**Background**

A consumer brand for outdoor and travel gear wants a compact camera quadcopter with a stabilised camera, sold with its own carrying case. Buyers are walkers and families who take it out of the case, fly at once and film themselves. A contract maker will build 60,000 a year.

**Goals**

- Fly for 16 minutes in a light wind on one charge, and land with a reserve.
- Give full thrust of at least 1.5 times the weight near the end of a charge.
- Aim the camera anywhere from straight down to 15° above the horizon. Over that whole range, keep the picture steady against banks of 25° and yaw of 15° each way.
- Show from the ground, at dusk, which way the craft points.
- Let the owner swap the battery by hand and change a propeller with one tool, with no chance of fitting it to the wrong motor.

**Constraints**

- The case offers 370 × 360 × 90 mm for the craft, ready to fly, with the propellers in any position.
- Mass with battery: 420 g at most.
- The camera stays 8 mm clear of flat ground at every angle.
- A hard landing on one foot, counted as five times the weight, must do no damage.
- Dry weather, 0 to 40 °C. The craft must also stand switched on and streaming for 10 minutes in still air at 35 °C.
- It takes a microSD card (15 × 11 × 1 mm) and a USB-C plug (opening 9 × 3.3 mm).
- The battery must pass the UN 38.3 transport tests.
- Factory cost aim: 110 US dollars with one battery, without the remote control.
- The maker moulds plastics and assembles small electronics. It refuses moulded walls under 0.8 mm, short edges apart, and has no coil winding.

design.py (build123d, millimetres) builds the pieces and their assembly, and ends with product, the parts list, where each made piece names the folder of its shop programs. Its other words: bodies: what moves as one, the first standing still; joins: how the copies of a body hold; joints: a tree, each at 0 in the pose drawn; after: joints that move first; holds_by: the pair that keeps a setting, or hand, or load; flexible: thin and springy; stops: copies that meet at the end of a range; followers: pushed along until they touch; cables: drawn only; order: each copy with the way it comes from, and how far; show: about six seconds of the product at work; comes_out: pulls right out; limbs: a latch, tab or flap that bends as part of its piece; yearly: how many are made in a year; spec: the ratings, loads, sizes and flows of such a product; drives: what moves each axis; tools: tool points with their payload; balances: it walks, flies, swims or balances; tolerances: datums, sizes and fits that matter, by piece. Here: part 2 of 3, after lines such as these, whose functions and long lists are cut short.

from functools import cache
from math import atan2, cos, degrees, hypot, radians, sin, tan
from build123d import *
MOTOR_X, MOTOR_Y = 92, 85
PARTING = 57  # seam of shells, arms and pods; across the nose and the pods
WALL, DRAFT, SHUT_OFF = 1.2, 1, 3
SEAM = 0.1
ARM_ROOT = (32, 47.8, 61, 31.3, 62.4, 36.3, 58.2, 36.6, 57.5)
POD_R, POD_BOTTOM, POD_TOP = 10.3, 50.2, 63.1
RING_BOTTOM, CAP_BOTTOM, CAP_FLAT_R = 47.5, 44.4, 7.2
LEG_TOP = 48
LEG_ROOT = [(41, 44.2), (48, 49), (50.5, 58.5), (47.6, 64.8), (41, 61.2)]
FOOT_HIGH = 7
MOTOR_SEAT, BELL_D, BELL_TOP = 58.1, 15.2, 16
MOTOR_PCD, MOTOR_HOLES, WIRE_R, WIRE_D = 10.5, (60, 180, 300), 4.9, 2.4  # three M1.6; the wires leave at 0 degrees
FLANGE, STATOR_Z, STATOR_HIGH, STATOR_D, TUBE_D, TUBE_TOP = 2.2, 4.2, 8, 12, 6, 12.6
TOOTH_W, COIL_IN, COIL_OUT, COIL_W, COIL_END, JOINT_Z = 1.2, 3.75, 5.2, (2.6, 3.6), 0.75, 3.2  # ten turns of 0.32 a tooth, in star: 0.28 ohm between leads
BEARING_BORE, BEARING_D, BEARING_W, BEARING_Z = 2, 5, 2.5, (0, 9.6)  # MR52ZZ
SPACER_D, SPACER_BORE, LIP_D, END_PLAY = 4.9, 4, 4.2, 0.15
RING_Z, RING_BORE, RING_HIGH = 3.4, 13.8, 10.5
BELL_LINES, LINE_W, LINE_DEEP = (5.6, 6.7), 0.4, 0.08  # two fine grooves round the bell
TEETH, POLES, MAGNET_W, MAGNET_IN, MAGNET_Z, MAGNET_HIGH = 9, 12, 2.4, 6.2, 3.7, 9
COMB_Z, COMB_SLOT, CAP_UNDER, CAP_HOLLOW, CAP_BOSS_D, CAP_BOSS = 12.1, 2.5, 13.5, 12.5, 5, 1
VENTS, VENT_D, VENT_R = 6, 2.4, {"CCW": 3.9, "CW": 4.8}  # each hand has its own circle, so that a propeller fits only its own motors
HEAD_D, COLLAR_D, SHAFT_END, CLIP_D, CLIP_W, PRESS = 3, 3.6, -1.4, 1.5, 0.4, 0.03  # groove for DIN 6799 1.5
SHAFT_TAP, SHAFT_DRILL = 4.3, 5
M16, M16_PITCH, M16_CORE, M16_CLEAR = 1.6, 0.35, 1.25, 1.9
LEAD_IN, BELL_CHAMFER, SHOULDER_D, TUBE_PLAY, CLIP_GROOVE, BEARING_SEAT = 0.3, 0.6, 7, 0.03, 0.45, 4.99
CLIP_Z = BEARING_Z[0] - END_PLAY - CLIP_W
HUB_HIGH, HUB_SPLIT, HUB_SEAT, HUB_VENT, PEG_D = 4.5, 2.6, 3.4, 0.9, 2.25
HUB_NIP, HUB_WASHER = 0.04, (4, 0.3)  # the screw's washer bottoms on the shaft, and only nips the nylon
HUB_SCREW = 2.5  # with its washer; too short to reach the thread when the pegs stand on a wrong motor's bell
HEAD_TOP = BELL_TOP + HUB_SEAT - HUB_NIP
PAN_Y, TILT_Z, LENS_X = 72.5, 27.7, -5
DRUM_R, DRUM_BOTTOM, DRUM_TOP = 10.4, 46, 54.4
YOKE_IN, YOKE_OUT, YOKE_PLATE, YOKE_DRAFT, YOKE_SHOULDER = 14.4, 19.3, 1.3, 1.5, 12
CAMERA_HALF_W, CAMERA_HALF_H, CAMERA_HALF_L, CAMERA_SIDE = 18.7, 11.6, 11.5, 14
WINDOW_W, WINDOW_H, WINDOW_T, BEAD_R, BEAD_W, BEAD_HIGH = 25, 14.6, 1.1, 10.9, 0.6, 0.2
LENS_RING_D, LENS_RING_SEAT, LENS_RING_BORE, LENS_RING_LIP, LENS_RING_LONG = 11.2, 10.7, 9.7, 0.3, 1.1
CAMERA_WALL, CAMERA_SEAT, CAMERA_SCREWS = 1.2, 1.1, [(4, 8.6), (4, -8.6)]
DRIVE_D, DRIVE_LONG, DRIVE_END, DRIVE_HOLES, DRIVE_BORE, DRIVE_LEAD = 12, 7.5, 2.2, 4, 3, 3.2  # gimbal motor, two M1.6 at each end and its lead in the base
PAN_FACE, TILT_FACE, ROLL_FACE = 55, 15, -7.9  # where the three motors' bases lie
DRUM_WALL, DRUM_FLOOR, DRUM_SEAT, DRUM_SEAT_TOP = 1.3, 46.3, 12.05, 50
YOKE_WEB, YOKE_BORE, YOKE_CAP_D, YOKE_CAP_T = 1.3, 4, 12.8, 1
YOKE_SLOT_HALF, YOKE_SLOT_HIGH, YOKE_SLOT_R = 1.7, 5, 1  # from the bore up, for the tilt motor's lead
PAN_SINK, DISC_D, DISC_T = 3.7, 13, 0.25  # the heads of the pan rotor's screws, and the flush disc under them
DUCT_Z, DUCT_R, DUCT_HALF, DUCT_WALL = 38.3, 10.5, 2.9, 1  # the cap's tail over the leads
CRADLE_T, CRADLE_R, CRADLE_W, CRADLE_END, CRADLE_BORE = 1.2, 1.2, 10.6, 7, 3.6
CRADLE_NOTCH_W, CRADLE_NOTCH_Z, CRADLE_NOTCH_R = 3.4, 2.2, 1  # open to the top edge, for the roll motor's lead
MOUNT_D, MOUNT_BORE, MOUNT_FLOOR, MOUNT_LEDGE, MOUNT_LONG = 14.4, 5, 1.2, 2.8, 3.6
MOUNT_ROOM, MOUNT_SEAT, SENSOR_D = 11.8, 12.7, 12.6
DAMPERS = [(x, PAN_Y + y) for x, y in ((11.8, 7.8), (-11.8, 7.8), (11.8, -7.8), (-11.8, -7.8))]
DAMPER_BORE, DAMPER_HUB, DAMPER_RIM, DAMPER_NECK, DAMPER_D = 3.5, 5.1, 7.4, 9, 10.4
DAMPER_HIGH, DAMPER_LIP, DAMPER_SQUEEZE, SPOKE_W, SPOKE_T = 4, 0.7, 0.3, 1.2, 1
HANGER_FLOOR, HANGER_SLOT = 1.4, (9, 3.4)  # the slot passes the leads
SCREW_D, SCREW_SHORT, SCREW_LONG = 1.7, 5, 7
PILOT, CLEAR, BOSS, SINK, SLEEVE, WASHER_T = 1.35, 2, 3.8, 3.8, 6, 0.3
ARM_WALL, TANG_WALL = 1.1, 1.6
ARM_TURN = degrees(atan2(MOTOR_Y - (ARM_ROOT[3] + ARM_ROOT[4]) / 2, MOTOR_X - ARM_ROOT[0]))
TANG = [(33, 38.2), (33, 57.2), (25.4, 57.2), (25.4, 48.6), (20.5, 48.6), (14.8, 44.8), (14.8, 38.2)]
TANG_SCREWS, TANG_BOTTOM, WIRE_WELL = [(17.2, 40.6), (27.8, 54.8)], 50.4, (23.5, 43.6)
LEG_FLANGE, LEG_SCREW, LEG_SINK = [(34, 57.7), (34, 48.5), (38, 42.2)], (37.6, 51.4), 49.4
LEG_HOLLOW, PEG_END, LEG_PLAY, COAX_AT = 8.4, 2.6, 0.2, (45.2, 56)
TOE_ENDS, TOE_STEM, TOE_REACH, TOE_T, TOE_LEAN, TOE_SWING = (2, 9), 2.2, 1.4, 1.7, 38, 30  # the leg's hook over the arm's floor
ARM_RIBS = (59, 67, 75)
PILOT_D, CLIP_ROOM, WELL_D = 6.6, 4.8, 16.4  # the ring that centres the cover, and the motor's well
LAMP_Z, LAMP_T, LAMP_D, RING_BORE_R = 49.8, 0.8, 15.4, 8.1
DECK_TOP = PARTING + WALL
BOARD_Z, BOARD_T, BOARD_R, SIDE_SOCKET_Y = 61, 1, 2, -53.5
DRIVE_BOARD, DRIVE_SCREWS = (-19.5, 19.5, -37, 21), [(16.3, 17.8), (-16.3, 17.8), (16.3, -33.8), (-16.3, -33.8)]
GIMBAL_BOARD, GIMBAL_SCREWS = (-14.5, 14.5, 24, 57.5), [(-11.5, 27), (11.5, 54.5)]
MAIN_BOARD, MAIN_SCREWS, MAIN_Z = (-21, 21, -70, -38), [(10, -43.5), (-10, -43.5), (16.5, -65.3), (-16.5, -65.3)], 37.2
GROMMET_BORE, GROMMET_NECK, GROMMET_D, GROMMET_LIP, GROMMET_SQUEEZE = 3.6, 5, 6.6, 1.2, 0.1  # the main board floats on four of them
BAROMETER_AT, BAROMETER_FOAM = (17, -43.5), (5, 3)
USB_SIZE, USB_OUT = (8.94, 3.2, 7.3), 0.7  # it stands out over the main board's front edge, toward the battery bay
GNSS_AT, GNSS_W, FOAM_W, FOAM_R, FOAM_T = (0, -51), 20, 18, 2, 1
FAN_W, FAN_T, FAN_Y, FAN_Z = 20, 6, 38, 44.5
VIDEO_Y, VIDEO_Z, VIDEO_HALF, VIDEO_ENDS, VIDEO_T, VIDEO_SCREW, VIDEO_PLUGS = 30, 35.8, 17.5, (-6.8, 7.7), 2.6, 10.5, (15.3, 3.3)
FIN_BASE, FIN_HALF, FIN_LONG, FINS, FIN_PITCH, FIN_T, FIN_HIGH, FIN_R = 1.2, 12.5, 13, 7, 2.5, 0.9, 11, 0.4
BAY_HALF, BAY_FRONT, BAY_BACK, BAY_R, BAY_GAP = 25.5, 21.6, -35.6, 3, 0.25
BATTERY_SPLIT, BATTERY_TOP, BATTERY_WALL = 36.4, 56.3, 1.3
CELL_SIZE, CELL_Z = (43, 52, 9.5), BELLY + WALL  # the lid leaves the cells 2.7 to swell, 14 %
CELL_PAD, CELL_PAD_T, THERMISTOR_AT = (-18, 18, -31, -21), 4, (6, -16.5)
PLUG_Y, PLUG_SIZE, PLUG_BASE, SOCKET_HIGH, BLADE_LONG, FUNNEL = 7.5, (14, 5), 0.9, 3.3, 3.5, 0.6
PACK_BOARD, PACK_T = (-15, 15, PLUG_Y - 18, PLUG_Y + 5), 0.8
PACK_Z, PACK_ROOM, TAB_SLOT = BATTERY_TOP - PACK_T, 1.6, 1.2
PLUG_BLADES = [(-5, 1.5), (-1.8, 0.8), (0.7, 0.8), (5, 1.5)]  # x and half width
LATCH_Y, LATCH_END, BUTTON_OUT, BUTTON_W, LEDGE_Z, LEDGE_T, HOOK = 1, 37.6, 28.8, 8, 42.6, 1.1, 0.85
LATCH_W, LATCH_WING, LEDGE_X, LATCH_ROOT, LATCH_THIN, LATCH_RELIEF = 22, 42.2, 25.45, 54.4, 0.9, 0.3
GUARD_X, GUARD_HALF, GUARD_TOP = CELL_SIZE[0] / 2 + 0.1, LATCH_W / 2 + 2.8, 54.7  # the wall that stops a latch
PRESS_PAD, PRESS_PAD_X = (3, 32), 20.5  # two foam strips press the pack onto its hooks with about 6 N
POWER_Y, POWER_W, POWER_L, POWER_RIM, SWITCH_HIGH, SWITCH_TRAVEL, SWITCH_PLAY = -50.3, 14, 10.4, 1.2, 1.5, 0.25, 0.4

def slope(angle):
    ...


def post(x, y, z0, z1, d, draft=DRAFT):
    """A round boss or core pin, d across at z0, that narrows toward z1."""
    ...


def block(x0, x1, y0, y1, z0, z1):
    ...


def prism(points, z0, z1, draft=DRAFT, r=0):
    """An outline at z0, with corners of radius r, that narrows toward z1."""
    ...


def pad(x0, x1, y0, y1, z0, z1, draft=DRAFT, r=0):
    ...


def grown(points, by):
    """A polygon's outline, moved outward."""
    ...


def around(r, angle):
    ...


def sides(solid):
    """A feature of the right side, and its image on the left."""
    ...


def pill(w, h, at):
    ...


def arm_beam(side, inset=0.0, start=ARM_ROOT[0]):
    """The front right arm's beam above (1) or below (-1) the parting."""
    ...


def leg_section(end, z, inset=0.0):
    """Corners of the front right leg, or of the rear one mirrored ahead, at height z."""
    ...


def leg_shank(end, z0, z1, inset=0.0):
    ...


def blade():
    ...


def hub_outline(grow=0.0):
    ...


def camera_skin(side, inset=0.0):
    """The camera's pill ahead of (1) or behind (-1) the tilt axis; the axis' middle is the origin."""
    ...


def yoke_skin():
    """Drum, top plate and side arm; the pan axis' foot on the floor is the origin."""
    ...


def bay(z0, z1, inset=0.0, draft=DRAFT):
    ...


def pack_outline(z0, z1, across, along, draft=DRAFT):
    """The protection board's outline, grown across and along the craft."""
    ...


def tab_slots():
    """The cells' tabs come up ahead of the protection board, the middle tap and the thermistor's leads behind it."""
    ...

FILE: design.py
def make_battery_cover():
    """The upper case with its two pinch latches, of which only the buttons show."""
    face, ledge = BAY_HALF - BAY_GAP, LEDGE_Z + LEDGE_T
    with BuildPart() as p:
        add(bay(BATTERY_SPLIT, BATTERY_TOP, BAY_GAP, 0.6))
        chamfer(p.faces().sort_by(Axis.Z)[-1].edges(), 0.5)
        add(bay(BATTERY_SPLIT, BATTERY_TOP - BATTERY_WALL, BAY_GAP + BATTERY_WALL, 0.6), mode=Mode.SUBTRACT)
        with BuildSketch(Plane.XZ.offset(-LATCH_Y)) as catch:
            Polygon((face - 0.5, ledge), (LEDGE_X + HOOK, ledge), (LEDGE_X + HOOK, ledge + 0.5), (face - 0.5, ledge + 3.8), align=None)
            with Locations(((face - 0.5 + BUTTON_OUT) / 2, (LATCH_END + LEDGE_Z - 0.4) / 2)):
                Rectangle(BUTTON_OUT - face + 0.5, LEDGE_Z - 0.4 - LATCH_END)
            chamfer(catch.vertices().group_by(Axis.X)[-1], 0.7)
            mirror(about=Plane.YZ)
        extrude(amount=BUTTON_W / 2, both=True)
        with BuildSketch(Plane.YZ) as slots:
            with Locations((LATCH_Y, BATTERY_SPLIT - 1)):
                Rectangle(LATCH_W + 2.4, LATCH_ROOT - BATTERY_SPLIT + 1.4, align=(Align.CENTER, Align.MIN))
            for wide, z in ((BUTTON_W, LATCH_END), (LATCH_W, LATCH_WING)):
                with Locations((LATCH_Y, z)):
                    Rectangle(wide, 30, align=(Align.CENTER, Align.MIN), mode=Mode.SUBTRACT)
        extrude(amount=BUTTON_OUT + 1, both=True, mode=Mode.SUBTRACT)
        # the latches thin from root to hook, so that they bend evenly; the buttons' backs are cut away, so that the hooks are clear before the stops are met
        with BuildSketch(Plane.XZ.offset(-LATCH_Y)):
            Polygon((0, LATCH_END), (face + LATCH_RELIEF, LATCH_END), (face - LATCH_THIN, LATCH_WING), (face - LATCH_THIN - 0.1, ledge + 2.5), (face - BATTERY_WALL - 0.25, LATCH_ROOT), (0, LATCH_ROOT), align=None)
            mirror(about=Plane.YZ)
        extrude(amount=LATCH_W / 2 + 0.5, both=True, mode=Mode.SUBTRACT)
        # the protection board's bed in the lid, and ribs that prop the latches' stops
        add(pack_outline(BATTERY_TOP - 1, PACK_Z - 1.1, 1.3, 1.3 + TAB_SLOT, 10))
        add(sides(pad(GUARD_X - 1.2, GUARD_X + 0.2, LATCH_Y - LATCH_W / 2, LATCH_Y + LATCH_W / 2, BATTERY_TOP - 1, GUARD_TOP - 0.9, 6)))
        add([pack_outline(BATTERY_TOP, PACK_Z, 0.12, 0.12), *tab_slots()], mode=Mode.SUBTRACT)
    return p.part


def board_cap_room():
    return pack_outline(BATTERY_TOP, BATTERY_TOP + PACK_ROOM, -0.6, TAB_SLOT)


def make_board_cap():
    """Holds the protection board down in its bed, by its sides and beside the socket."""
    w, l = PLUG_SIZE[0] / 2 + 0.1, PLUG_SIZE[1] / 2 + 0.1
    with BuildPart() as p:
        add(pack_outline(BATTERY_TOP, BATTERY_TOP + PACK_ROOM + 1.1, 1.4, TAB_SLOT + 1.2))
        chamfer(p.faces().sort_by(Axis.Z)[-1].edges(), 0.5)
        add(board_cap_room(), mode=Mode.SUBTRACT)
        add(sides(pad(w + 0.1, w + 1.2, PLUG_Y - l, PLUG_Y + l, BATTERY_TOP + PACK_ROOM + 0.2, BATTERY_TOP)))
        add(block(-w, w, PLUG_Y - l, PLUG_Y + l, BATTERY_TOP, BOARD_Z), mode=Mode.SUBTRACT)
    return p.part


# ======== Arms, in the place of the front right one
def pod(z0, z1, d, draft=DRAFT):
    return post(MOTOR_X, MOTOR_Y, z0, z1, d, draft)


def in_pod(r, angle):
    """A place in the pod; 0 degrees points along the arm toward the body."""
    x, y = around(r, ARM_TURN + 180 + angle)
    return MOTOR_X + x, MOTOR_Y + y


def leg_seat(grow=0.0):
    return grown([*LEG_FLANGE, *LEG_ROOT], grow)


def arm_room():
    floor = TANG_BOTTOM + ARM_WALL
    beam = arm_beam(-1, ARM_WALL, ARM_ROOT[0] + ARM_WALL).cut(pod(PARTING + 1, POD_BOTTOM, 2 * POD_R + 0.1), block(0, 53, 0, 100, 40, floor))
    return beam.fuse(prism(grown([(x + 2.5 * (x > 32), y) for x, y in TANG], -TANG_WALL), PARTING, floor)).clean()


def pod_hollow():
    return pod(POD_BOTTOM - 1, PARTING - ARM_WALL, 2 * (POD_R - ARM_WALL))


def wire_slot():
    return prism([in_pod(hypot(r, w), degrees(atan2(w, r))) for r, w in ((PILOT_D / 2 + 0.1, -2.1), (POD_R + 2, -2.1), (POD_R + 2, 2.1), (PILOT_D / 2 + 0.1, 2.1))], PARTING + 0.5, PARTING - 3.6, SHUT_OFF)


def toe_plane(out=0.0):
    """The outer face of the leg's flange: x runs ahead along it, y up from the floor, and z outboard."""
    a, b = (Vector(p) for p in LEG_ROOT[1:3])
    along = (b - a).normalized()
    return Plane(a, x_dir=along, z_dir=along.cross(Vector(0, 0, 1))).offset(out)


def toe_plan(t0, t1, u0, u1):
    """A rectangle seen from above, along that face and out from it."""
    return [tuple(toe_plane().from_local_coords((t, 0, u)))[:2] for t, u in ((t0, u0), (t1, u0), (t1, u1), (t0, u1))]


def leg_toe():
    """A stem that passes the arm's floor, and a hook that lies on it; its front end leans, to draw along the leg."""
    (t0, t1), under = TOE_ENDS, TANG_BOTTOM + ARM_WALL
    end = lambda z: (t1 - (z - TANG_BOTTOM) * slope(TOE_LEAN), z)
    with BuildPart() as p:
        for z, amount in ((TANG_BOTTOM, -TOE_STEM), (under, TOE_REACH)):
            with BuildSketch(toe_plane()):
                Polygon((t0, z), end(z), end(under + TOE_T), (t0, under + TOE_T), align=None)
            extrude(amount=amount)
    return p.part.solid()


def toe_window():
    """It passes the leg's toe and the antenna's lead."""
    return prism(toe_plan(TOE_ENDS[0] - 0.5, TOE_ENDS[1] + 0.5, -6, LEG_PLAY), LEG_TOP, PARTING - 3, 0)


def shaft_room():
    """For the clip and the end of the motor's shaft."""
    return [pod(MOTOR_SEAT, PARTING, CLIP_ROOM), pod(MOTOR_SEAT, MOTOR_SEAT + SHAFT_END - 0.4, BEARING_BORE + 0.7)]


@cache
def make_arm_a():
    floor = TANG_BOTTOM + ARM_WALL
    with BuildPart() as p:
        add([arm_beam(-1), pod(PARTING, POD_BOTTOM, 2 * POD_R, 0.7)])
        # tang, the cover's pilot, ribs and bosses
        add([prism(TANG, PARTING, TANG_BOTTOM), pod(PARTING, MOTOR_SEAT - 0.2, PILOT_D, 3)])
        add([arm_room(), pod_hollow()], mode=Mode.SUBTRACT)
        for x in ARM_RIBS:
            add(pad(x - 0.45, x + 0.45, 40, 95, 49, PARTING - 3.6, 0.7).intersect(arm_beam(-1, ARM_WALL / 2)).solid())
        add([post(x, y, floor - 0.3, PARTING, BOSS + 0.2) for x, y in TANG_SCREWS])
        add(pod(PARTING - 0.5, LAMP_Z + LAMP_T, BOSS + 0.3))
        add([wire_slot(), prism(leg_seat(LEG_PLAY), LEG_TOP - 1, TANG_BOTTOM), *shaft_room()], mode=Mode.SUBTRACT)
        add([post(x, y, PARTING, floor, PILOT, 0) for x, y in TANG_SCREWS] + [pod(LAMP_Z, PARTING + 0.5, PILOT, 0)], mode=Mode.SUBTRACT)
        add([post(*LEG_SCREW, LEG_TOP, PARTING, CLEAR, 0), toe_window()], mode=Mode.SUBTRACT)
        add([post(*in_pod(MOTOR_PCD / 2, a), PARTING - ARM_WALL, PARTING, M16_CLEAR, 0) for a in MOTOR_HOLES], mode=Mode.SUBTRACT)
    return p.part


def make_arm_b():
    with BuildPart() as p:
        add(make_arm_a())
        mirror(about=Plane.YZ, mode=Mode.REPLACE)
    return p.part


def cover_room():
    beam = arm_beam(1, ARM_WALL, ARM_ROOT[0] + ARM_WALL).cut(pod(PARTING - 1, POD_TOP, 2 * POD_R + 0.1))
    return beam.solid()


@cache
def make_arm_cover_a():
    with BuildPart() as p:
        add(pod(PARTING, POD_TOP, 2 * POD_R, 2.5))
        fillet(p.faces().sort_by(Axis.Z)[-1].edges(), 0.8)
        add(arm_beam(1))
        add([cover_room(), pod(POD_TOP, MOTOR_SEAT + FLANGE, WELL_D), pod(MOTOR_SEAT + FLANGE, MOTOR_SEAT, BELL_D + 0.4, 3)], mode=Mode.SUBTRACT)
        # boss of the leg's screw, and holes of the motor
        add(post(*LEG_SCREW, ARM_ROOT[2] - 0.6, TANG_BOTTOM + ARM_WALL, BOSS + 0.3))
        add(post(*LEG_SCREW, LEG_TOP, ARM_ROOT[2] - 1.8, PILOT, 0), mode=Mode.SUBTRACT)
        add([post(*in_pod(MOTOR_PCD / 2, a), PARTING, POD_TOP, M16_CLEAR, 0) for a in MOTOR_HOLES] + [post(*in_pod(WIRE_R - 0.1, 0), PARTING, POD_TOP, WIRE_D + 1, 0), pod(PARTING, POD_TOP, PILOT_D + 0.15, 0)], mode=Mode.SUBTRACT)
    return p.part


def make_arm_cover_b():
    with BuildPart() as p:
        add(make_arm_cover_a())
        mirror(about=Plane.YZ, mode=Mode.REPLACE)
    return p.part


def leg_pull(end):
    """The way from the sole up the leg."""
    return (sum(leg_section(end, LEG_TOP), Vector()) - sum(leg_section(end, 0), Vector())).normalized()


def leg_hollow(end):
    """The core of the leg; at its mouth it stays inside the upright flange and behind the toe."""
    mouth = [Vector(x, y, TANG_BOTTOM) for x, y in grown(LEG_ROOT, -1.25)]
    lean = leg_pull(end) * ((TANG_BOTTOM - LEG_TOP) / leg_pull(end).Z)
    middle = sum(mouth, Vector()) / len(mouth)
    mouth = [v + Vector(lean.X * (v.X > middle.X), lean.Y * (v.Y > middle.Y)) * 0.9 for v in mouth]
    face = toe_plane(-TOE_STEM - 0.1)
    mouth = [v - face.z_dir * max(0, face.to_local_coords(v).Z) for v in mouth]
    return Solid.make_loft([Wire.make_polygon(leg_section(end, LEG_HOLLOW, 1.1)), Wire.make_polygon(mouth)], ruled=True)


def leg_screw_hole(end):
    """The screw's hole and the pocket of its head; both flare, so that they draw along the leg."""
    def flared(d, z):
        lean = leg_pull(end) * ((z - LEG_SINK) / leg_pull(end).Z)
        ring = lambda d, x, y, z: Wire.make_circle(d / 2, Plane((LEG_SCREW[0] + x, LEG_SCREW[1] + y, z)))
        return Solid.make_loft([ring(d, 0, 0, LEG_SINK), ring(d + hypot(lean.X, lean.Y) + 0.1, lean.X / 2, lean.Y / 2, z)], ruled=True)
    return [flared(CLEAR, TANG_BOTTOM), flared(SINK - 0.2, LEG_TOP)]


def leg(end, mirrored):
    with BuildPart() as p:
        add([leg_shank(end, FOOT_HIGH, LEG_TOP), prism(leg_seat(), LEG_TOP, TANG_BOTTOM, 0)])
        add([leg_shank(end, PEG_END, FOOT_HIGH, 1), leg_toe()])  # peg of the foot, and toe
        add([leg_hollow(end), *leg_screw_hole(end)], mode=Mode.SUBTRACT)
        if mirrored:
            mirror(about=Plane.YZ, mode=Mode.REPLACE)
    return p.part


def foot(end, mirrored):
    with BuildPart() as p:
        add(leg_shank(end, 0, FOOT_HIGH, 0.1))
        add(leg_shank(end, PEG_END, FOOT_HIGH, 1), mode=Mode.SUBTRACT)
        if mirrored:
            mirror(about=Plane.YZ, mode=Mode.REPLACE)
    return p.part


def make_leg_front_right():
    return leg("front", False)


def make_leg_front_left():
    return leg("front", True)


def make_leg_rear_left():
    return leg("rear", False)


def make_leg_rear_right():
    return leg("rear", True)


def make_foot_front_right():
    return foot("front", False)


def make_foot_front_left():
    return foot("front", True)


def make_foot_rear_left():
    return foot("rear", False)


def make_foot_rear_right():
    return foot("rear", True)


def turned(profile):
    """A piece turned about z from its (radius, z) outline."""
    with BuildPart() as p:
        with BuildSketch(Plane.XZ):
            Polygon(*profile, align=None)
        revolve(axis=Axis.Z)
    return p.part


def make_lamp_ring():
    r, spigot = POD_R - 0.1, POD_R - ARM_WALL - 0.15
    return turned([(RING_BORE_R, RING_BOTTOM), (r - 0.05, RING_BOTTOM), (r, POD_BOTTOM), (spigot, POD_BOTTOM), (spigot, POD_BOTTOM + 0.9), (spigot - 0.3, POD_BOTTOM + 1.2), (RING_BORE_R - 0.08, POD_BOTTOM + 1.2)])


def make_pod_cap():
    r, lip, floor = POD_R - 0.1, RING_BORE_R - 0.12, CAP_BOTTOM + 1.3
    with BuildPart() as p:
        with BuildSketch(Plane.XZ) as section:
            Polygon((SINK / 2 + 0.08, CAP_BOTTOM + 0.25), (5.3, CAP_BOTTOM + 0.25), (5.7, CAP_BOTTOM), (CAP_FLAT_R, CAP_BOTTOM), (r - 0.03, RING_BOTTOM - 0.6), (r, RING_BOTTOM), (lip, RING_BOTTOM),
                    (lip - 0.05, RING_BOTTOM + 0.8), (lip - 0.95, RING_BOTTOM + 0.8), (lip - 1.05, floor), (SLEEVE / 2 + 0.08, floor), (SLEEVE / 2, LAMP_Z), (CLEAR / 2, LAMP_Z),
                    (CLEAR / 2, LAMP_Z - WALL), (SINK / 2, LAMP_Z - WALL), align=None)
            fillet(section.vertices().sort_by_distance((CAP_FLAT_R, CAP_BOTTOM, 0))[0], 1.5)
        revolve(axis=Axis.Z)
    return p.part


# ======== Rotor motor, standing on its seat
def make_motor_base():
    r, tube, seat, top = BELL_D / 2, (TUBE_D - TUBE_PLAY) / 2, BEARING_SEAT / 2, BEARING_Z[1] + BEARING_W
    with BuildPart() as p:
        with BuildSketch(Plane.XZ):
            Polygon((seat + LEAD_IN, 0), (r - LEAD_IN, 0), (r, LEAD_IN), (r, FLANGE), (SHOULDER_D / 2, FLANGE), (SHOULDER_D / 2, STATOR_Z), (tube, STATOR_Z), (tube, TUBE_TOP - LEAD_IN), (tube - LEAD_IN, TUBE_TOP),
                    (LIP_D / 2, TUBE_TOP), (LIP_D / 2, top), (seat, top), (seat, LEAD_IN), align=None)
        revolve(axis=Axis.Z)
        with BuildSketch():
            with Locations(*(around(MOTOR_PCD / 2, a) for a in MOTOR_HOLES)):
                Circle(M16 / 2)
            with Locations((WIRE_R, 0)):
                Circle(WIRE_D / 2)
        extrude(amount=FLANGE, mode=Mode.SUBTRACT)
    return p.part


def make_bearing_spacer():
    with BuildPart() as p:
        with BuildSketch():
            Circle(SPACER_D / 2)
            Circle(SPACER_BORE / 2, mode=Mode.SUBTRACT)
        extrude(amount=BEARING_Z[1] - BEARING_Z[0] - BEARING_W)
    return p.part


def make_flux_ring():
    with BuildPart() as p:
        with BuildSketch(Plane.XY.offset(RING_Z)):
            Circle(BELL_D / 2)
            Circle(RING_BORE / 2, mode=Mode.SUBTRACT)
        extrude(amount=RING_HIGH)
        with BuildSketch(Plane.XZ):
            with Locations(*((BELL_D / 2, z) for z in BELL_LINES)):
                Rectangle(2 * LINE_DEEP, LINE_W)
        revolve(axis=Axis.Z, mode=Mode.SUBTRACT)
    return p.part


def bell_cap(hand):
    """Its spigot ends in a comb, which spaces the magnets and stops them."""
    r, rim, spigot = BELL_D / 2, RING_Z + RING_HIGH, (RING_BORE + PRESS) / 2
    with BuildPart() as p:
        with BuildSketch(Plane.XZ):
            Polygon((HEAD_D / 2, CAP_UNDER), (CAP_HOLLOW / 2, CAP_UNDER), (CAP_HOLLOW / 2, COMB_Z), (spigot - LEAD_IN, COMB_Z), (spigot, COMB_Z + LEAD_IN), (spigot, rim), (r, rim), (r, BELL_TOP - BELL_CHAMFER),
                    (r - BELL_CHAMFER, BELL_TOP), (CAP_BOSS_D / 2, BELL_TOP), (CAP_BOSS_D / 2, BELL_TOP + CAP_BOSS), (HEAD_D / 2, BELL_TOP + CAP_BOSS), align=None)
        revolve(axis=Axis.Z)
        with BuildSketch(Plane.XY.offset(COMB_Z)):
            with PolarLocations(VENT_R[hand], VENTS, start_angle=90):
                Circle(VENT_D / 2)
        extrude(amount=4, mode=Mode.SUBTRACT)
        with BuildSketch(Plane.XY.offset(COMB_Z)):
            with PolarLocations(MAGNET_IN + 0.5, POLES):
                Rectangle(2, COMB_SLOT)
        extrude(amount=MAGNET_Z + MAGNET_HIGH - COMB_Z, mode=Mode.SUBTRACT)
    return p.part


def make_bell_cap_ccw():
    return bell_cap("CCW")


def make_bell_cap_cw():
    return bell_cap("CW")


def make_motor_shaft():
    """The cap is pressed home on the collar, whose other side faces the upper bearing."""
    r, head, collar, shoulder = BEARING_BORE / 2, (HEAD_D + PRESS) / 2, COLLAR_D / 2, BEARING_Z[1] + BEARING_W
    return turned([(0, SHAFT_END), (r - 0.2, SHAFT_END), (r, SHAFT_END + 0.2), (r, CLIP_Z), (CLIP_D / 2, CLIP_Z), (CLIP_D / 2, CLIP_Z + CLIP_GROOVE), (r, CLIP_Z + CLIP_GROOVE), (r, shoulder),
                   (collar - LEAD_IN, shoulder), (collar, shoulder + LEAD_IN), (collar, CAP_UNDER), (head, CAP_UNDER), (head, HEAD_TOP - LEAD_IN), (head - LEAD_IN, HEAD_TOP),
                   (M16 / 2, HEAD_TOP), (M16 / 2, HEAD_TOP - SHAFT_TAP), (M16_CORE / 2, HEAD_TOP - SHAFT_TAP), (M16_CORE / 2, HEAD_TOP - SHAFT_DRILL), (0, HEAD_TOP - SHAFT_DRILL - M16_CORE / 2 * slope(31))])


def make_stator():
    with BuildPart() as p:
        with BuildSketch(Plane.XY.offset(STATOR_Z)):
            Circle(STATOR_D / 2)
            Circle(STATOR_D / 2 - 0.5, mode=Mode.SUBTRACT)
            with PolarLocations(STATOR_D / 2, TEETH, start_angle=180 / TEETH):
                Rectangle(2, 0.9, mode=Mode.SUBTRACT)
            with PolarLocations(4.55, TEETH):
                Rectangle(2.3, TOOTH_W)
            Circle(TUBE_D / 2 + 0.7)
            Circle(TUBE_D / 2, mode=Mode.SUBTRACT)
        extrude(amount=STATOR_HIGH)
    return p.part


def make_winding():
    """Nine coils, and under them the ring on which they are joined to the leads."""
    middle = STATOR_Z + STATOR_HIGH / 2
    with BuildPart() as coil:
        for x, wide in zip((COIL_IN, COIL_OUT), COIL_W):
            with BuildSketch(Plane.YZ.offset(x)):
                with Locations((0, middle)):
                    RectangleRounded(wide, STATOR_HIGH + 2 * COIL_END, 0.9)
        loft(ruled=True)
        add(block(0, STATOR_D, -TOOTH_W / 2, TOOTH_W / 2, STATOR_Z, STATOR_Z + STATOR_HIGH), mode=Mode.SUBTRACT)
    with BuildPart() as p:
        with PolarLocations(0, TEETH):
            add(coil.part)
        with BuildSketch(Plane.XY.offset(JOINT_Z)):
            Circle(STATOR_D / 2 - 0.2)
            Circle(SHOULDER_D / 2 + 0.15, mode=Mode.SUBTRACT)
        extrude(amount=0.4)
    return p.part


def make_magnet():
    with BuildPart() as p:
        with BuildSketch(Plane.XY.offset(MAGNET_Z)):
            Circle(RING_BORE / 2 - 0.02)
            Circle(MAGNET_IN, mode=Mode.SUBTRACT)
            Rectangle(RING_BORE, MAGNET_W, align=(Align.MIN, Align.CENTER), mode=Mode.INTERSECT)
        extrude(amount=MAGNET_HIGH)
    return p.part


def make_bearing_outer():
    """With shields and the row of balls."""
    mid = BEARING_W / 2
    return turned([(1.6, 0.15), (2.1, 0.15), (2.1, 0), (BEARING_D / 2, 0), (BEARING_D / 2, BEARING_W), (2.1, BEARING_W), (2.1, BEARING_W - 0.15), (1.6, BEARING_W - 0.15), (1.6, mid + 0.3), (1.3, mid + 0.3), (1.3, mid - 0.3), (1.6, mid - 0.3)])


def make_bearing_inner():
    mid = BEARING_W / 2
    return turned([(BEARING_BORE / 2, 0), (1.55, 0), (1.55, mid - 0.32), (1.27, mid - 0.32), (1.27, mid + 0.32), (1.55, mid + 0.32), (1.55, BEARING_W), (BEARING_BORE / 2, BEARING_W)])


def make_clip():
    """DIN 6799 1.5"""
    with BuildPart() as p:
        with BuildSketch():
            Circle(2)
            Circle(CLIP_D / 2, mode=Mode.SUBTRACT)
            Polygon((0, -0.64), (1.2, -0.64), (2.2, -1.2), (2.2, 1.2), (1.2, 0.64), (0, 0.64), align=None, mode=Mode.SUBTRACT)
        extrude(amount=CLIP_W)
    return p.part


def hub_corings():
    return [post(0, y, 0, HUB_HIGH - 1.4, 2.4, 2) for y in (7.7, -7.7)]


def propeller(hand):
    """Anticlockwise from above, or its mirror image."""
    at = lambda z, grow: hub_outline(grow).moved(Pos(0, 0, z))
    with BuildPart() as p:
        loft([at(0, -0.3), at(HUB_SPLIT, 0)], ruled=True)
        loft([at(HUB_SPLIT, 0), at(HUB_HIGH, -0.15)], ruled=True)
        with PolarLocations(0, 2):
            add(blade())
        # drive pegs, seat and coring
        add([post(0, side * VENT_R[hand], 0.2, CAP_UNDER - BELL_TOP, PEG_D, 2) for side in (1, -1)])
        add([post(0, 0, 0, CAP_BOSS + 0.1, CAP_BOSS_D + 0.1, 0), post(0, 0, 0, HUB_HIGH, HEAD_D + 0.15, 0), post(0, 0, HUB_HIGH, HUB_SEAT, HUB_WASHER[0] + 0.2, 0)], mode=Mode.SUBTRACT)
        add(hub_corings(), mode=Mode.SUBTRACT)
        add(sides(block(CAP_BOSS_D / 2 + 0.7, 8, -3.4, 3.4, 0, HUB_VENT)), mode=Mode.SUBTRACT)  # lets the air out of the bell's four free vents
        if hand == "CW":
            mirror(about=Plane.YZ, mode=Mode.REPLACE)
    return p.part


def make_propeller_ccw():
    return propeller("CCW")


def make_propeller_cw():
    return propeller("CW")


# ======== Gimbal; mount and yoke stand about the pan axis, the camera's pieces about the middle of the tilt axis
def along_x(x0, x1, d, draft=0, y=0.0, z=0.0):
    return post(0, 0, x0, x1, d, draft).moved(Location((0, y, z), (0, 90, 0)))


def along_y(y0, y1, d, draft=0, x=0.0, z=0.0):
    return post(0, 0, y0, y1, d, draft).moved(Location((x, 0, z), (-90, 0, 0)))


def across_x(x0, x1, half, z0, z1, draft, r=0):
    """A flat bar along x that narrows toward x1."""
    return pad(-z1, -z0, -half, half, x0, x1, draft, r).moved(Location((0, 0, 0), (0, 90, 0)))


def make_damper():
    """A hub on the frame's post and a grooved rim in the mount's ear, joined by four spokes."""
    mid, groove = DAMPER_HIGH / 2, WALL / 2
    with BuildPart() as p:
        with BuildSketch(Plane.XZ):
            with Locations((DAMPER_BORE / 2, 0)):
                Rectangle((DAMPER_HUB - DAMPER_BORE) / 2, DAMPER_HIGH + DAMPER_SQUEEZE, align=(Align.MIN, Align.MIN))
            with Locations((DAMPER_RIM / 2, mid)):
                Rectangle((DAMPER_D - DAMPER_RIM) / 2, 2 * (groove + DAMPER_LIP), align=(Align.MIN, Align.CENTER))
            with Locations((DAMPER_NECK / 2, mid)):
                Rectangle(DAMPER_D, 2 * groove, align=(Align.MIN, Align.CENTER), mode=Mode.SUBTRACT)
        revolve(axis=Axis.Z)
        with BuildSketch(Plane.XY.offset(mid)):
            with PolarLocations((DAMPER_HUB + DAMPER_RIM) / 4, 4, start_angle=45):
                Rectangle((DAMPER_RIM - DAMPER_HUB) / 2 + 0.5, SPOKE_W)
        extrude(amount=SPOKE_T / 2, both=True)
    return p.part


def make_gimbal_mount():
    """Floats on the dampers and carries the pan motor."""
    plate, ears = DECK_TOP + (DAMPER_HIGH - WALL) / 2, [(x, y - PAN_Y) for x, y in DAMPERS]
    with BuildPart() as p:
        with BuildSketch(Plane.XY.offset(plate)):
            Circle(10.5)
            for x, y in ears[:2]:
                SlotCenterPoint((0, 0), (x, y), DAMPER_NECK + 2 * WALL)
            with Locations(*ears):
                Circle(DAMPER_NECK / 2, mode=Mode.SUBTRACT)
        extrude(amount=WALL)
        add(post(0, 0, plate, PAN_FACE, 16, 3))
        add(post(0, 0, plate + 2, PAN_FACE + HANGER_FLOOR, 13.8, 3), mode=Mode.SUBTRACT)
        with BuildSketch(Plane.XY.offset(PAN_FACE)):
            SlotOverall(*HANGER_SLOT)
            with Locations((0, DRIVE_HOLES), (0, -DRIVE_HOLES)):
                Circle(M16_CLEAR / 2)
        extrude(amount=HANGER_FLOOR, mode=Mode.SUBTRACT)
    return p.part


def drum_room(stock=0.0):
    """The drum's inside: a seat for the pan rotor, and the leads' way under it to the side arm."""
    top, seat, wide = DRUM_TOP + 1, PAN_FACE - DRIVE_LONG, DUCT_HALF - DUCT_WALL + 0.5
    ring = post(0, 0, DRUM_FLOOR - 1, DRUM_SEAT_TOP, DRUM_SEAT + 2.7, 3).cut(post(0, 0, top, seat + stock, DRUM_SEAT - 2 * stock, 3 * bool(stock)))
    channel = prism([(x, side * y) for side in (1, -1) for x, y in [(-1.7, 1.25), (0.5, 1.25), (3, wide), (8, wide)][::side]], DRUM_FLOOR, DRUM_SEAT_TOP + 1, -3)
    return post(0, 0, top, DRUM_FLOOR, 2 * (DRUM_R - DRUM_WALL) - 0.3, 2).cut(ring).fuse(channel, pad(DRUM_SEAT / 2 + 0.2, DRUM_R + 2, -DUCT_HALF - 0.5, DUCT_HALF + 0.5, top, DRUM_FLOOR, 3)).clean()


def pan_sinks():
    """The pockets of the pan rotor's screws and of the disc that covers them."""
    under = DRUM_BOTTOM - YOKE_PLATE
    return [post(0, 0, under, under + DISC_T, DISC_D + 0.2, 3), *(post(0, y, under, PAN_FACE - DRIVE_LONG - CRADLE_T, PAN_SINK, 3) for y in (DRIVE_HOLES, -DRIVE_HOLES))]


def yoke_inner_slide():
    return along_x(YOKE_IN - 2, TILT_FACE, DRIVE_D + 0.4, 3, z=TILT_Z)

def yoke_outer_slide():
    recess = along_x(YOKE_OUT + 1, YOKE_OUT - YOKE_CAP_T, YOKE_CAP_D + 0.3, 3, z=TILT_Z)
    groove = across_x(YOKE_OUT + 1, TILT_FACE + YOKE_WEB, DUCT_HALF + 0.3, TILT_Z + 4, DRUM_BOTTOM - 2, 3)
    slot = across_x(YOKE_OUT, TILT_FACE, YOKE_SLOT_HALF, TILT_Z - YOKE_SLOT_R, TILT_Z + YOKE_SLOT_HIGH, 3, YOKE_SLOT_R)
    return recess.fuse(groove, slot, along_x(YOKE_OUT, TILT_FACE + YOKE_WEB, 11.8, 3, z=TILT_Z), along_x(YOKE_OUT, TILT_FACE, YOKE_BORE + 0.3, 3, z=TILT_Z)).solid()


def yoke_casting(stock):
    with BuildPart() as p:
        add(yoke_skin())
        add([drum_room(stock), yoke_inner_slide(), yoke_outer_slide(), *pan_sinks()], mode=Mode.SUBTRACT)
    return p.part


def make_yoke():
    with BuildPart() as p:
        add(yoke_casting(0))
        add([hole for y in (DRIVE_HOLES, -DRIVE_HOLES) for hole in (along_x(YOKE_IN, YOKE_OUT, M16_CLEAR, y=y, z=TILT_Z), post(0, y, DRUM_BOTTOM - YOKE_PLATE, DRUM_SEAT_TOP, M16_CLEAR, 0))], mode=Mode.SUBTRACT)
    return p.part


def make_yoke_disc():
    """Self-adhesive film over the pan rotor's screws."""
    with BuildPart() as p:
        Cylinder(DISC_D / 2, DISC_T, align=(Align.CENTER, Align.CENTER, Align.MIN))
    return p.part


def duct_outline(inset=0.0, tab=True):
    """All that lies inside the face of the cap's tail, seen from ahead; its tab shuts the drum's notch."""
    with BuildPart() as p:
        with BuildSketch(Plane.XZ):
            with Locations((YOKE_OUT - DUCT_R, DUCT_Z)):
                Circle(DUCT_R - inset)
                Rectangle(2 * (DUCT_R - inset), 60, align=(Align.CENTER, Align.MAX))
            if tab:
                Rectangle(DRUM_R - 0.3, DRUM_TOP, align=(Align.MIN, Align.MIN))
        extrude(amount=30, both=True)
    return p.part.solid()


def make_yoke_cap():
    """Covers the tilt motor's screws, and with its tail the leads on the yoke's shoulder."""
    floor = TILT_FACE + YOKE_WEB
    with BuildPart() as p:
        add(across_x(YOKE_OUT, DRUM_R - 1.5, DUCT_HALF, TILT_Z + 5, DRUM_TOP + 1, 0.6))
        add(duct_outline(), mode=Mode.INTERSECT)
        add(across_x(0, YOKE_OUT, DUCT_HALF - DUCT_WALL, TILT_Z, DRUM_TOP, 0.6).intersect(duct_outline(DUCT_WALL, False)).solid(), mode=Mode.SUBTRACT)
        with BuildSketch(Plane.XZ):
            with Locations((YOKE_OUT + 0.3 - YOKE_SHOULDER, DRUM_BOTTOM - YOKE_SHOULDER)):
                Circle(YOKE_SHOULDER + 0.05)
            Rectangle(DRUM_R + SEAM, DRUM_FLOOR + 0.05, align=(Align.MIN, Align.MIN))
            Rectangle(floor + 0.05, DRUM_TOP, align=(Align.MIN, Align.MIN), mode=Mode.INTERSECT)
        extrude(amount=DUCT_HALF + 1, both=True, mode=Mode.SUBTRACT)
        add(along_x(YOKE_OUT, YOKE_OUT - YOKE_CAP_T, YOKE_CAP_D, z=TILT_Z))
    return p.part


def camera_side(side, inset=0.0):
    """All that lies beyond the camera's flat side, which has draft from the split."""
    x = CAMERA_SIDE - inset
    return prism([(x, -side), (x - 14 * slope(DRAFT), 13 * side), (25, 13 * side), (25, -side)], -15, 15, 0)


def camera_room(side, inset=CAMERA_WALL):
    return camera_skin(side, inset).cut(camera_side(side, inset)).solid()


def window_outline(y0, y1, grow=0.0):
    return Solid.extrude(pill(WINDOW_W + 2 * grow, WINDOW_H + 2 * grow, Plane((0, y0, 0), x_dir=(1, 0, 0), z_dir=(0, 1, 0))), Vector(0, y1 - y0, 0))


def bead(y0, y1):
    return along_y(y0, y1, 2 * BEAD_R + BEAD_W, x=LENS_X).cut(along_y(y0, y1, 2 * BEAD_R - BEAD_W, x=LENS_X)).solid()


def tilt_motor_hole():
    return along_x(CAMERA_SIDE - 3, CAMERA_SIDE + 1, DRIVE_D + 1.4)


def make_camera_front():
    seat = CAMERA_HALF_L - WINDOW_T
    with BuildPart() as p:
        add(camera_skin(1))
        add(bead(5.5, CAMERA_HALF_L + 1).intersect(camera_skin(1, -BEAD_HIGH)).solid())
        add([camera_side(1), camera_room(1).cut(block(-30, 30, seat - CAMERA_WALL, 20, -20, 20)).solid(), tilt_motor_hole()], mode=Mode.SUBTRACT)
        # bosses
        add([along_y(CAMERA_HALF_L, 0, BOSS + 0.4, DRAFT, x, z).intersect(camera_skin(1, CAMERA_WALL / 2)).solid() for x, z in CAMERA_SCREWS])
        add([along_y(0, 6.5, PILOT, 0, x, z) for x, z in CAMERA_SCREWS], mode=Mode.SUBTRACT)
        add([window_outline(seat, CAMERA_HALF_L + 1, SEAM), window_outline(seat - 1.5, seat, -1.2)], mode=Mode.SUBTRACT)
    return p.part


def camera_back_wells():
    return [along_y(-CAMERA_HALF_L - 1, ROLL_FACE - CRADLE_T - CAMERA_SEAT, 12.2, 3, LENS_X), *(along_y(-CAMERA_HALF_L - 1, -WALL, SINK + 0.1, DRAFT, x, z) for x, z in CAMERA_SCREWS)]


def make_camera_back():
    seat = ROLL_FACE - CRADLE_T
    with BuildPart() as p:
        add(camera_skin(-1))
        add([camera_side(-1), camera_room(-1), tilt_motor_hole()], mode=Mode.SUBTRACT)
        # seat of the cradle and screw sleeves
        add(along_y(-CAMERA_HALF_L + 0.5, seat, 14, 3, LENS_X))
        add([along_y(-CAMERA_HALF_L, 0, SLEEVE - 0.1, DRAFT, x, z).intersect(camera_skin(-1, CAMERA_WALL / 2)).solid() for x, z in CAMERA_SCREWS])
        add(camera_back_wells(), mode=Mode.SUBTRACT)
        add([along_y(-CAMERA_HALF_L, 0, CLEAR, 0, x, z) for x, z in CAMERA_SCREWS] + [along_y(-CAMERA_HALF_L, 0, M16_CLEAR, 0, LENS_X + x) for x in (DRIVE_HOLES, -DRIVE_HOLES)], mode=Mode.SUBTRACT)
    return p.part


def make_camera_window():
    with BuildPart() as p:
        add(window_outline(CAMERA_HALF_L - WINDOW_T, CAMERA_HALF_L))
        add(bead(CAMERA_HALF_L, CAMERA_HALF_L + BEAD_HIGH).intersect(window_outline(0, 20)).solid())
        add(along_y(0, 20, LENS_RING_SEAT + 0.06, x=LENS_X), mode=Mode.SUBTRACT)
    return p.part


def make_lens_ring():
    bore, seat, r, under = LENS_RING_BORE / 2, LENS_RING_SEAT / 2, LENS_RING_D / 2, LENS_RING_LIP - LENS_RING_LONG
    return turned([(bore, under), (seat, under), (seat, 0), (r, 0), (r, LENS_RING_LIP), (bore, LENS_RING_LIP)])


def make_cradle():
    """Joins the tilt rotor to the roll motor's base."""
    side, back = TILT_FACE - DRIVE_LONG, ROLL_FACE - CRADLE_T
    with BuildPart() as p:
        with BuildSketch() as section:
            Polygon((LENS_X - CRADLE_END, back), (side, back), (side, CRADLE_END), (side - CRADLE_T, CRADLE_END), (side - CRADLE_T, ROLL_FACE), (LENS_X - CRADLE_END, ROLL_FACE), align=None)
            fillet(section.vertices().sort_by_distance((side, back, 0))[0], CRADLE_R + CRADLE_T)
            fillet(section.vertices().sort_by_distance((side - CRADLE_T, ROLL_FACE, 0))[0], CRADLE_R)
        extrude(amount=CRADLE_W / 2, both=True)
        add([along_x(side - 2, side, d, y=y) for y, d in ((-DRIVE_HOLES, M16_CLEAR), (0, CRADLE_BORE), (DRIVE_HOLES, M16_CLEAR))], mode=Mode.SUBTRACT)
        add([along_y(back, ROLL_FACE, M16_CLEAR, x=LENS_X + x) for x in (DRIVE_HOLES, -DRIVE_HOLES)], mode=Mode.SUBTRACT)
        with BuildSketch(Plane.XZ.offset(-ROLL_FACE)):
            with Locations((LENS_X, CRADLE_NOTCH_Z)):
                RectangleRounded(CRADLE_NOTCH_W, CRADLE_W, CRADLE_NOTCH_R, align=(Align.CENTER, Align.MIN))
        extrude(amount=CRADLE_T, mode=Mode.SUBTRACT)
    return p.part


def make_camera_mount():
    """The cup on the roll rotor in which the sensor board is bonded."""
    r, seat, bore = MOUNT_D / 2, MOUNT_SEAT / 2, MOUNT_BORE / 2
    with BuildPart() as p:
        with BuildSketch(Plane.XZ):
            Polygon((bore, 0), (r, 0), (r, MOUNT_LONG), (seat, MOUNT_LONG), (seat, MOUNT_LEDGE), (MOUNT_ROOM / 2, MOUNT_LEDGE), (MOUNT_ROOM / 2, MOUNT_FLOOR), (bore, MOUNT_FLOOR), align=None)
        revolve(axis=Axis.Z)
        add([post(x, 0, 0, MOUNT_FLOOR, M16_CLEAR, 0) for x in (DRIVE_HOLES, -DRIVE_HOLES)], mode=Mode.SUBTRACT)
    return p.part


# ======== Boards, heat sink and pads
def board(edges, thickness, holes, d=CLEAR):
    x0, x1, y0, y1 = edges
    with BuildPart() as p:
        with BuildSketch():
            with Locations(((x0 + x1) / 2, (y0 + y1) / 2)):
                RectangleRounded(x1 - x0, y1 - y0, BOARD_R)
            if holes:
                with Locations(*holes):
                    Circle(d / 2, mode=Mode.SUBTRACT)
        extrude(amount=thickness)
    return p.part


def make_drive_board():
    return board(DRIVE_BOARD, BOARD_T, DRIVE_SCREWS)


def make_gimbal_board():
    return board(GIMBAL_BOARD, BOARD_T, GIMBAL_SCREWS)


def make_main_board():
    return board(MAIN_BOARD, BOARD_T, MAIN_SCREWS, GROMMET_NECK)


def make_pack_board():
    return board(PACK_BOARD, PACK_T, [])


def make_lamp_board():
    with BuildPart() as p:
        with BuildSketch():
            Circle(LAMP_D / 2)
            Circle(CLEAR / 2, mode=Mode.SUBTRACT)
        extrude(amount=LAMP_T)
    return p.part


def fin_section():
    """The heat sink's extrusion, in x and z."""
    faces = [FIN_PITCH * ((FINS - 1) / 2 - k) + FIN_T / 2 for k in range(FINS)]
    fins = [(x - u, FIN_BASE + z) for x in faces for u, z in ((0, 0), (0, FIN_HIGH), (FIN_T, FIN_HIGH), (FIN_T, 0))]
    return [(-FIN_HALF, 0), (FIN_HALF, 0), (FIN_HALF, FIN_BASE), *fins, (-FIN_HALF, FIN_BASE)]


def make_heat_sink():
    """It lies on the video module's can, with thermal paste."""
    with BuildPart() as p:
        with BuildSketch(Plane.XZ) as section:
            Polygon(*fin_section(), align=None)
            fillet(section.vertices(), FIN_R)
        extrude(amount=FIN_LONG / 2, both=True)
        add(sides(post(VIDEO_SCREW, 0, 0, FIN_BASE, CLEAR, 0)), mode=Mode.SUBTRACT)
    return p.part


def strip(w, l, thickness, r):
    with BuildPart() as p:
        with BuildSketch():
            RectangleRounded(w, l, r)
        extrude(amount=thickness)
    return p.part


def make_foam_pad():
    return strip(FOAM_W, FOAM_W, FOAM_T, FOAM_R)


def make_battery_pad():
    return strip(*PRESS_PAD, FOAM_T, FOAM_R / 2)


def make_barometer_foam():
    """Open cells keep the fan's draught off the barometer."""
    w, thickness = BAROMETER_FOAM
    return strip(w, w, thickness, FOAM_R / 2)


def make_cell_pad():
    """Holds the cells down, and gives as they swell."""
    return board(CELL_PAD, CELL_PAD_T, [])


# ======== Bought parts
def screw(d, length, head, high, point=0.0):
    """A pan head screw with a cross recess; a thread-forming one has a point."""
    tip = [(0.15, -length), (d / 2, point - length)] if point else [(d / 2 - 0.2, -length), (d / 2, 0.2 - length)]
    with BuildPart() as p:
        with BuildSketch(Plane.XZ) as section:
            Polygon((0, -length), *tip, (d / 2, 0), (head / 2, 0), (head / 2, high), (0, high), align=None)
            fillet(section.vertices().sort_by_distance((head / 2, high, 0))[0], 0.6)
        revolve(axis=Axis.Z)
        with BuildSketch(Plane.XY.offset(high)):
            Rectangle(d, 0.35)
            Rectangle(0.35, d)
        extrude(amount=-0.7, mode=Mode.SUBTRACT)
    return p.part


def make_tapping_screw(length):
    return screw(SCREW_D, length, 3.2, 1.4, 1.36)


def make_pan_screw(length):
    return screw(M16, length, 3.2, 1.3)


def make_hub_screw(length=HUB_SCREW):
    """A socket head screw with its captive washer, whose underside is the origin."""
    d, t = HUB_WASHER
    with BuildPart() as p:
        add(turned([(0, t - length), (0.6, t - length), (M16 / 2, t + 0.2 - length), (M16 / 2, 0), (d / 2, 0), (d / 2, t), (1.5, t), (1.5, t + 1.45), (1.35, t + 1.6), (0, t + 1.6)]))
        with BuildSketch(Plane.XY.offset(t + 1.6)):
            RegularPolygon(0.75, 6, major_radius=False)
        extrude(amount=-0.9, mode=Mode.SUBTRACT)
    return p.part


def make_washer():
    return turned([(1.1, 0), (2.5, 0), (2.5, WASHER_T), (1.1, WASHER_T)])


def make_grommet():
    bore, neck, r, top = GROMMET_BORE / 2, GROMMET_NECK / 2, GROMMET_D / 2, BOARD_T + GROMMET_LIP
    return turned([(bore, -GROMMET_LIP), (r, -GROMMET_LIP), (r, 0), (neck, 0), (neck, BOARD_T), (r, BOARD_T), (r, top), (bore, top)])


def make_gimbal_stator():
    with BuildPart() as p:
        add(turned([(2, 0), (DRIVE_D / 2 - 0.3, 0), (DRIVE_D / 2, 0.3), (DRIVE_D / 2, DRIVE_END), (4.7, DRIVE_END), (4.7, DRIVE_LONG - DRIVE_END - 0.2), (2, DRIVE_LONG - DRIVE_END - 0.2)]))
        add([post(x, 0, 0, DRIVE_END + 0.4, M16, 0) for x in (DRIVE_HOLES, -DRIVE_HOLES)], mode=Mode.SUBTRACT)
    return p.part


def make_gimbal_rotor():
    r, under, bore = DRIVE_D / 2, DRIVE_LONG - DRIVE_END, DRIVE_BORE / 2
    with BuildPart() as p:
        add(turned([(bore, 0.2), (1.97, 0.2), (1.97, under), (4.9, under), (4.9, DRIVE_END + 0.3), (r, DRIVE_END + 0.3), (r, DRIVE_LONG - 0.3), (r - 0.3, DRIVE_LONG), (bore + 0.7, DRIVE_LONG), (bore, DRIVE_LONG - 0.7)]))
        add([post(x, 0, DRIVE_LONG, under, M16, 0) for x in (DRIVE_HOLES, -DRIVE_HOLES)], mode=Mode.SUBTRACT)
    return p.part


def make_camera_module():
    """Sensor board, holder and M8 x 0.35 lens."""
    with BuildPart() as p:
        add(turned([(0, 0), (SENSOR_D / 2, 0), (SENSOR_D / 2, 0.8), (4, 0.8), (4, 6), (4.6, 6), (4.6, 7.8), (4.2, 7.8), (3.4, 7), (3, 7), (2.6, 6.4), (0, 6.4)]))
        add(block(-4.3, 4.3, -4.3, 4.3, 0.8, 3.4))
        with Locations((0, 0, 3.4)):
            add(Solid.make_sphere(3.8, angle1=45, angle2=90))
    return p.part


def make_glass():
    with BuildPart() as p:
        Cylinder(LENS_RING_BORE / 2 - 0.05, 0.5, align=(Align.CENTER, Align.CENTER, Align.MAX))
    return p.part


def make_cell():
    with BuildPart() as p:
        Box(*CELL_SIZE, align=(Align.CENTER, Align.CENTER, Align.MIN))
        fillet(p.edges().filter_by(Axis.Y), 2)
    return p.part


def plug_blades(z0, z1, play=0.0, draft=0):
    """Two power blades and two short ones, set off centre as a key."""
    return [pad(x - 0.3 - play, x + 0.3 + play, -w - play, w + play, z0, z1, draft) for x, w in PLUG_BLADES]


def make_battery_socket():
    with BuildPart() as p:
        Box(*PLUG_SIZE, SOCKET_HIGH, align=(Align.CENTER, Align.CENTER, Align.MIN))
        add(plug_blades(0.1, SOCKET_HIGH, 0.1) + plug_blades(SOCKET_HIGH, SOCKET_HIGH - FUNNEL, 0.1 + FUNNEL, 45), mode=Mode.SUBTRACT)
    return p.part


def make_battery_plug():
    tip = -PLUG_BASE - BLADE_LONG
    with BuildPart() as p:
        Box(*PLUG_SIZE, PLUG_BASE, align=(Align.CENTER, Align.CENTER, Align.MAX))
        add(plug_blades(-PLUG_BASE, tip + 0.5) + plug_blades(tip + 0.5, tip, 0, 22))
    return p.part


def make_thermistor():
    return strip(3.6, 7, 0.5, 0.5)


def make_switch():
    with BuildPart() as p:
        Box(5.2, 5.2, SWITCH_HIGH - 0.5, align=(Align.CENTER, Align.CENTER, Align.MAX))
        add(post(0, 0, -SWITCH_HIGH, -0.6 + SWITCH_TRAVEL, 2.1, 0), mode=Mode.SUBTRACT)
    return p.part


def make_switch_stem():
    return turned([(0, -SWITCH_HIGH), (1, -SWITCH_HIGH), (1, -0.6), (0, -0.6)])


def make_usb_socket():
    """USB-C receptacle; its mouth faces ahead."""
    w, h, long = USB_SIZE
    slot = lambda y0, y1, wall: Solid.extrude(pill(w - 2 * wall, h - 2 * wall, Plane((0, y0, h / 2), x_dir=(1, 0, 0), z_dir=(0, 1, 0))), Vector(0, y1 - y0, 0))
    shell, mouth = slot(-long, 0, 0), slot(1 - long, 1, 0.3)
    with BuildPart() as p:
        add(shell)
        add(mouth, mode=Mode.SUBTRACT)
        add(block(-3.35, 3.35, 0.5 - long, -0.8, h / 2 - 0.35, h / 2 + 0.35))
    return p.part


def make_wire_sleeve():
    return turned([(1.05, -0.5), (WIRE_D / 2, -0.5), (WIRE_D / 2, FLANGE), (1.05, FLANGE)])


def make_video_module():
    """Board, shield can and four sockets on top, and below the push-push microSD slot (card 15 x 11 x 1), which opens to the battery bay."""
    (rear, front), (x, y) = VIDEO_ENDS, VIDEO_PLUGS
    with BuildPart() as p:
        add([block(-VIDEO_HALF, VIDEO_HALF, rear, front, 0, 0.8), block(-13, 13, rear + 0.3, front - 0.5, 0.8, VIDEO_T), block(-6.5, 6.5, rear, rear + 14, -1.6, 0)])
        add(sides(post(x, -y, 0.8, 2, 2, 0)) + sides(block(x - 1.4, x + 1.4, y - 3, y + 3, 0.8, 2)))
        add([block(-5.6, 5.6, rear, rear + 13.5, -1.3, -0.2), *sides(post(VIDEO_SCREW, 0, 0, VIDEO_T, CLEAR, 0))], mode=Mode.SUBTRACT)
    return p.part


def make_fan():
    """Frame, struts, hub and five blades; it blows toward -z."""
    with BuildPart() as p:
        with BuildSketch():
            RectangleRounded(FAN_W, FAN_W, 2)
            Circle(FAN_W / 2 - 0.7, mode=Mode.SUBTRACT)
            Circle(4.5)
            with GridLocations(FAN_W - 4, FAN_W - 4, 2, 2):
                Circle(0.9, mode=Mode.SUBTRACT)
        extrude(amount=FAN_T)
        with PolarLocations(0, 3, start_angle=90):
            add(block(4, FAN_W / 2 - 0.4, -0.5, 0.5, 0, 0.8))
        with PolarLocations(0, 5):
            add(Pos(0, 0, 3.5) * Rot(40, 0, 0) * block(3.6, 8.6, -2.5, 2.5, -0.25, 0.25))
    return p.part


def make_gnss_module():
    """Shield can, board and an 18 x 18 ceramic patch."""
    half = GNSS_W / 2
    with BuildPart() as p:
        add([block(-8.5, 8.5, -8.5, 8.5, 0, 2), block(-half, half, -half, half, 2, 2.8), pad(-9, 9, -9, 9, 2.8, 6.3, 0, 2), post(0, 1.5, 6.3, 6.6, 1.6, 0)])
    return p.part


def make_antenna():
    with BuildPart() as p:
        Box(22, 4, 0.5, align=(Align.CENTER, Align.CENTER, Align.MIN))
    return p.part


# ======== Places; corners count front right, front left, rear left, rear right
CORNERS = [(1, 1), (-1, 1), (-1, -1), (1, -1)]
CORNER_NAMES = ["front right", "front left", "rear left", "rear right"]
FOUR = (1, 2, 3, 4)
UP, DOWN, AHEAD, BEHIND, RIGHT, LEFT = [0, 0, 1], [0, 0, -1], [0, 1, 0], [0, -1, 0], [1, 0, 0], [-1, 0, 0]
CAMERA_AT = Vector(0, PAN_Y, TILT_Z)
LENS_AT = CAMERA_AT + Vector(LENS_X, 0, 0)
CELL_Y = (BAY_FRONT + BAY_BACK) / 2
CELL_TOP = CELL_Z + 2 * CELL_SIZE[2]
PAD_X, MOTOR_PADS, LAMP_PADS = 17.3, {1: (6.4, 9.3, 12.2), -1: (-22.4, -25.3, -28.2)}, {1: (1, 3.4), -1: (-17, -19.4)}  # where the arms' wires are soldered
LAMP_LANDS = [(4.8, -1.2), (4.8, 1.2)]


def facing(at, way, x_dir=(1, 0, 0)):
    return Plane(at, x_dir=x_dir, z_dir=way).location


def from_above(points, z):
    return [Pos(x, y, z) for x, y in points]


def from_below(points, z):
    return [Pos(x, y, z) * Rot(180, 0, 0) for x, y in points]


def in_corners(points):
    return [(sx * x, sy * y) for sx, sy in CORNERS for x, y in points]


def antenna_place(sx):
    """On the inner wall of a front leg's hollow."""
    wall = leg_hollow("front").faces().sort_by(lambda f: f.normal_at().X)[0]
    normal, up = -wall.normal_at(), leg_pull("front")
    up = (up - normal * up.dot(normal)).normalized()
    flip = lambda v: Vector(sx * v.X, v.Y, v.Z)
    return facing(flip(wall.center()), flip(normal), flip(up))


def cable(d, colour, points, body="airframe"):
    """A cable along points; a point may name its body first, and its way last. Else it takes the way between its neighbours."""
    named = [p if isinstance(p[0], str) else (body, p) for p in points]
    spots = [Vector(*p) for _, p, *_ in named]
    legs = [(b - a).normalized() for a, b in zip(spots, spots[1:])]
    ways = [(Vector(*own[0]) if own else a + b).normalized() for (_, _, *own), a, b in zip(named, legs[:1] + legs, legs + legs[-1:])]
    return {"d": d, "finish": f"{colour} plastic", "through": [[name, [round(v, 2) for v in p], [round(v, 3) for v in way]] for (name, *_), p, way in zip(named, spots, ways)]}
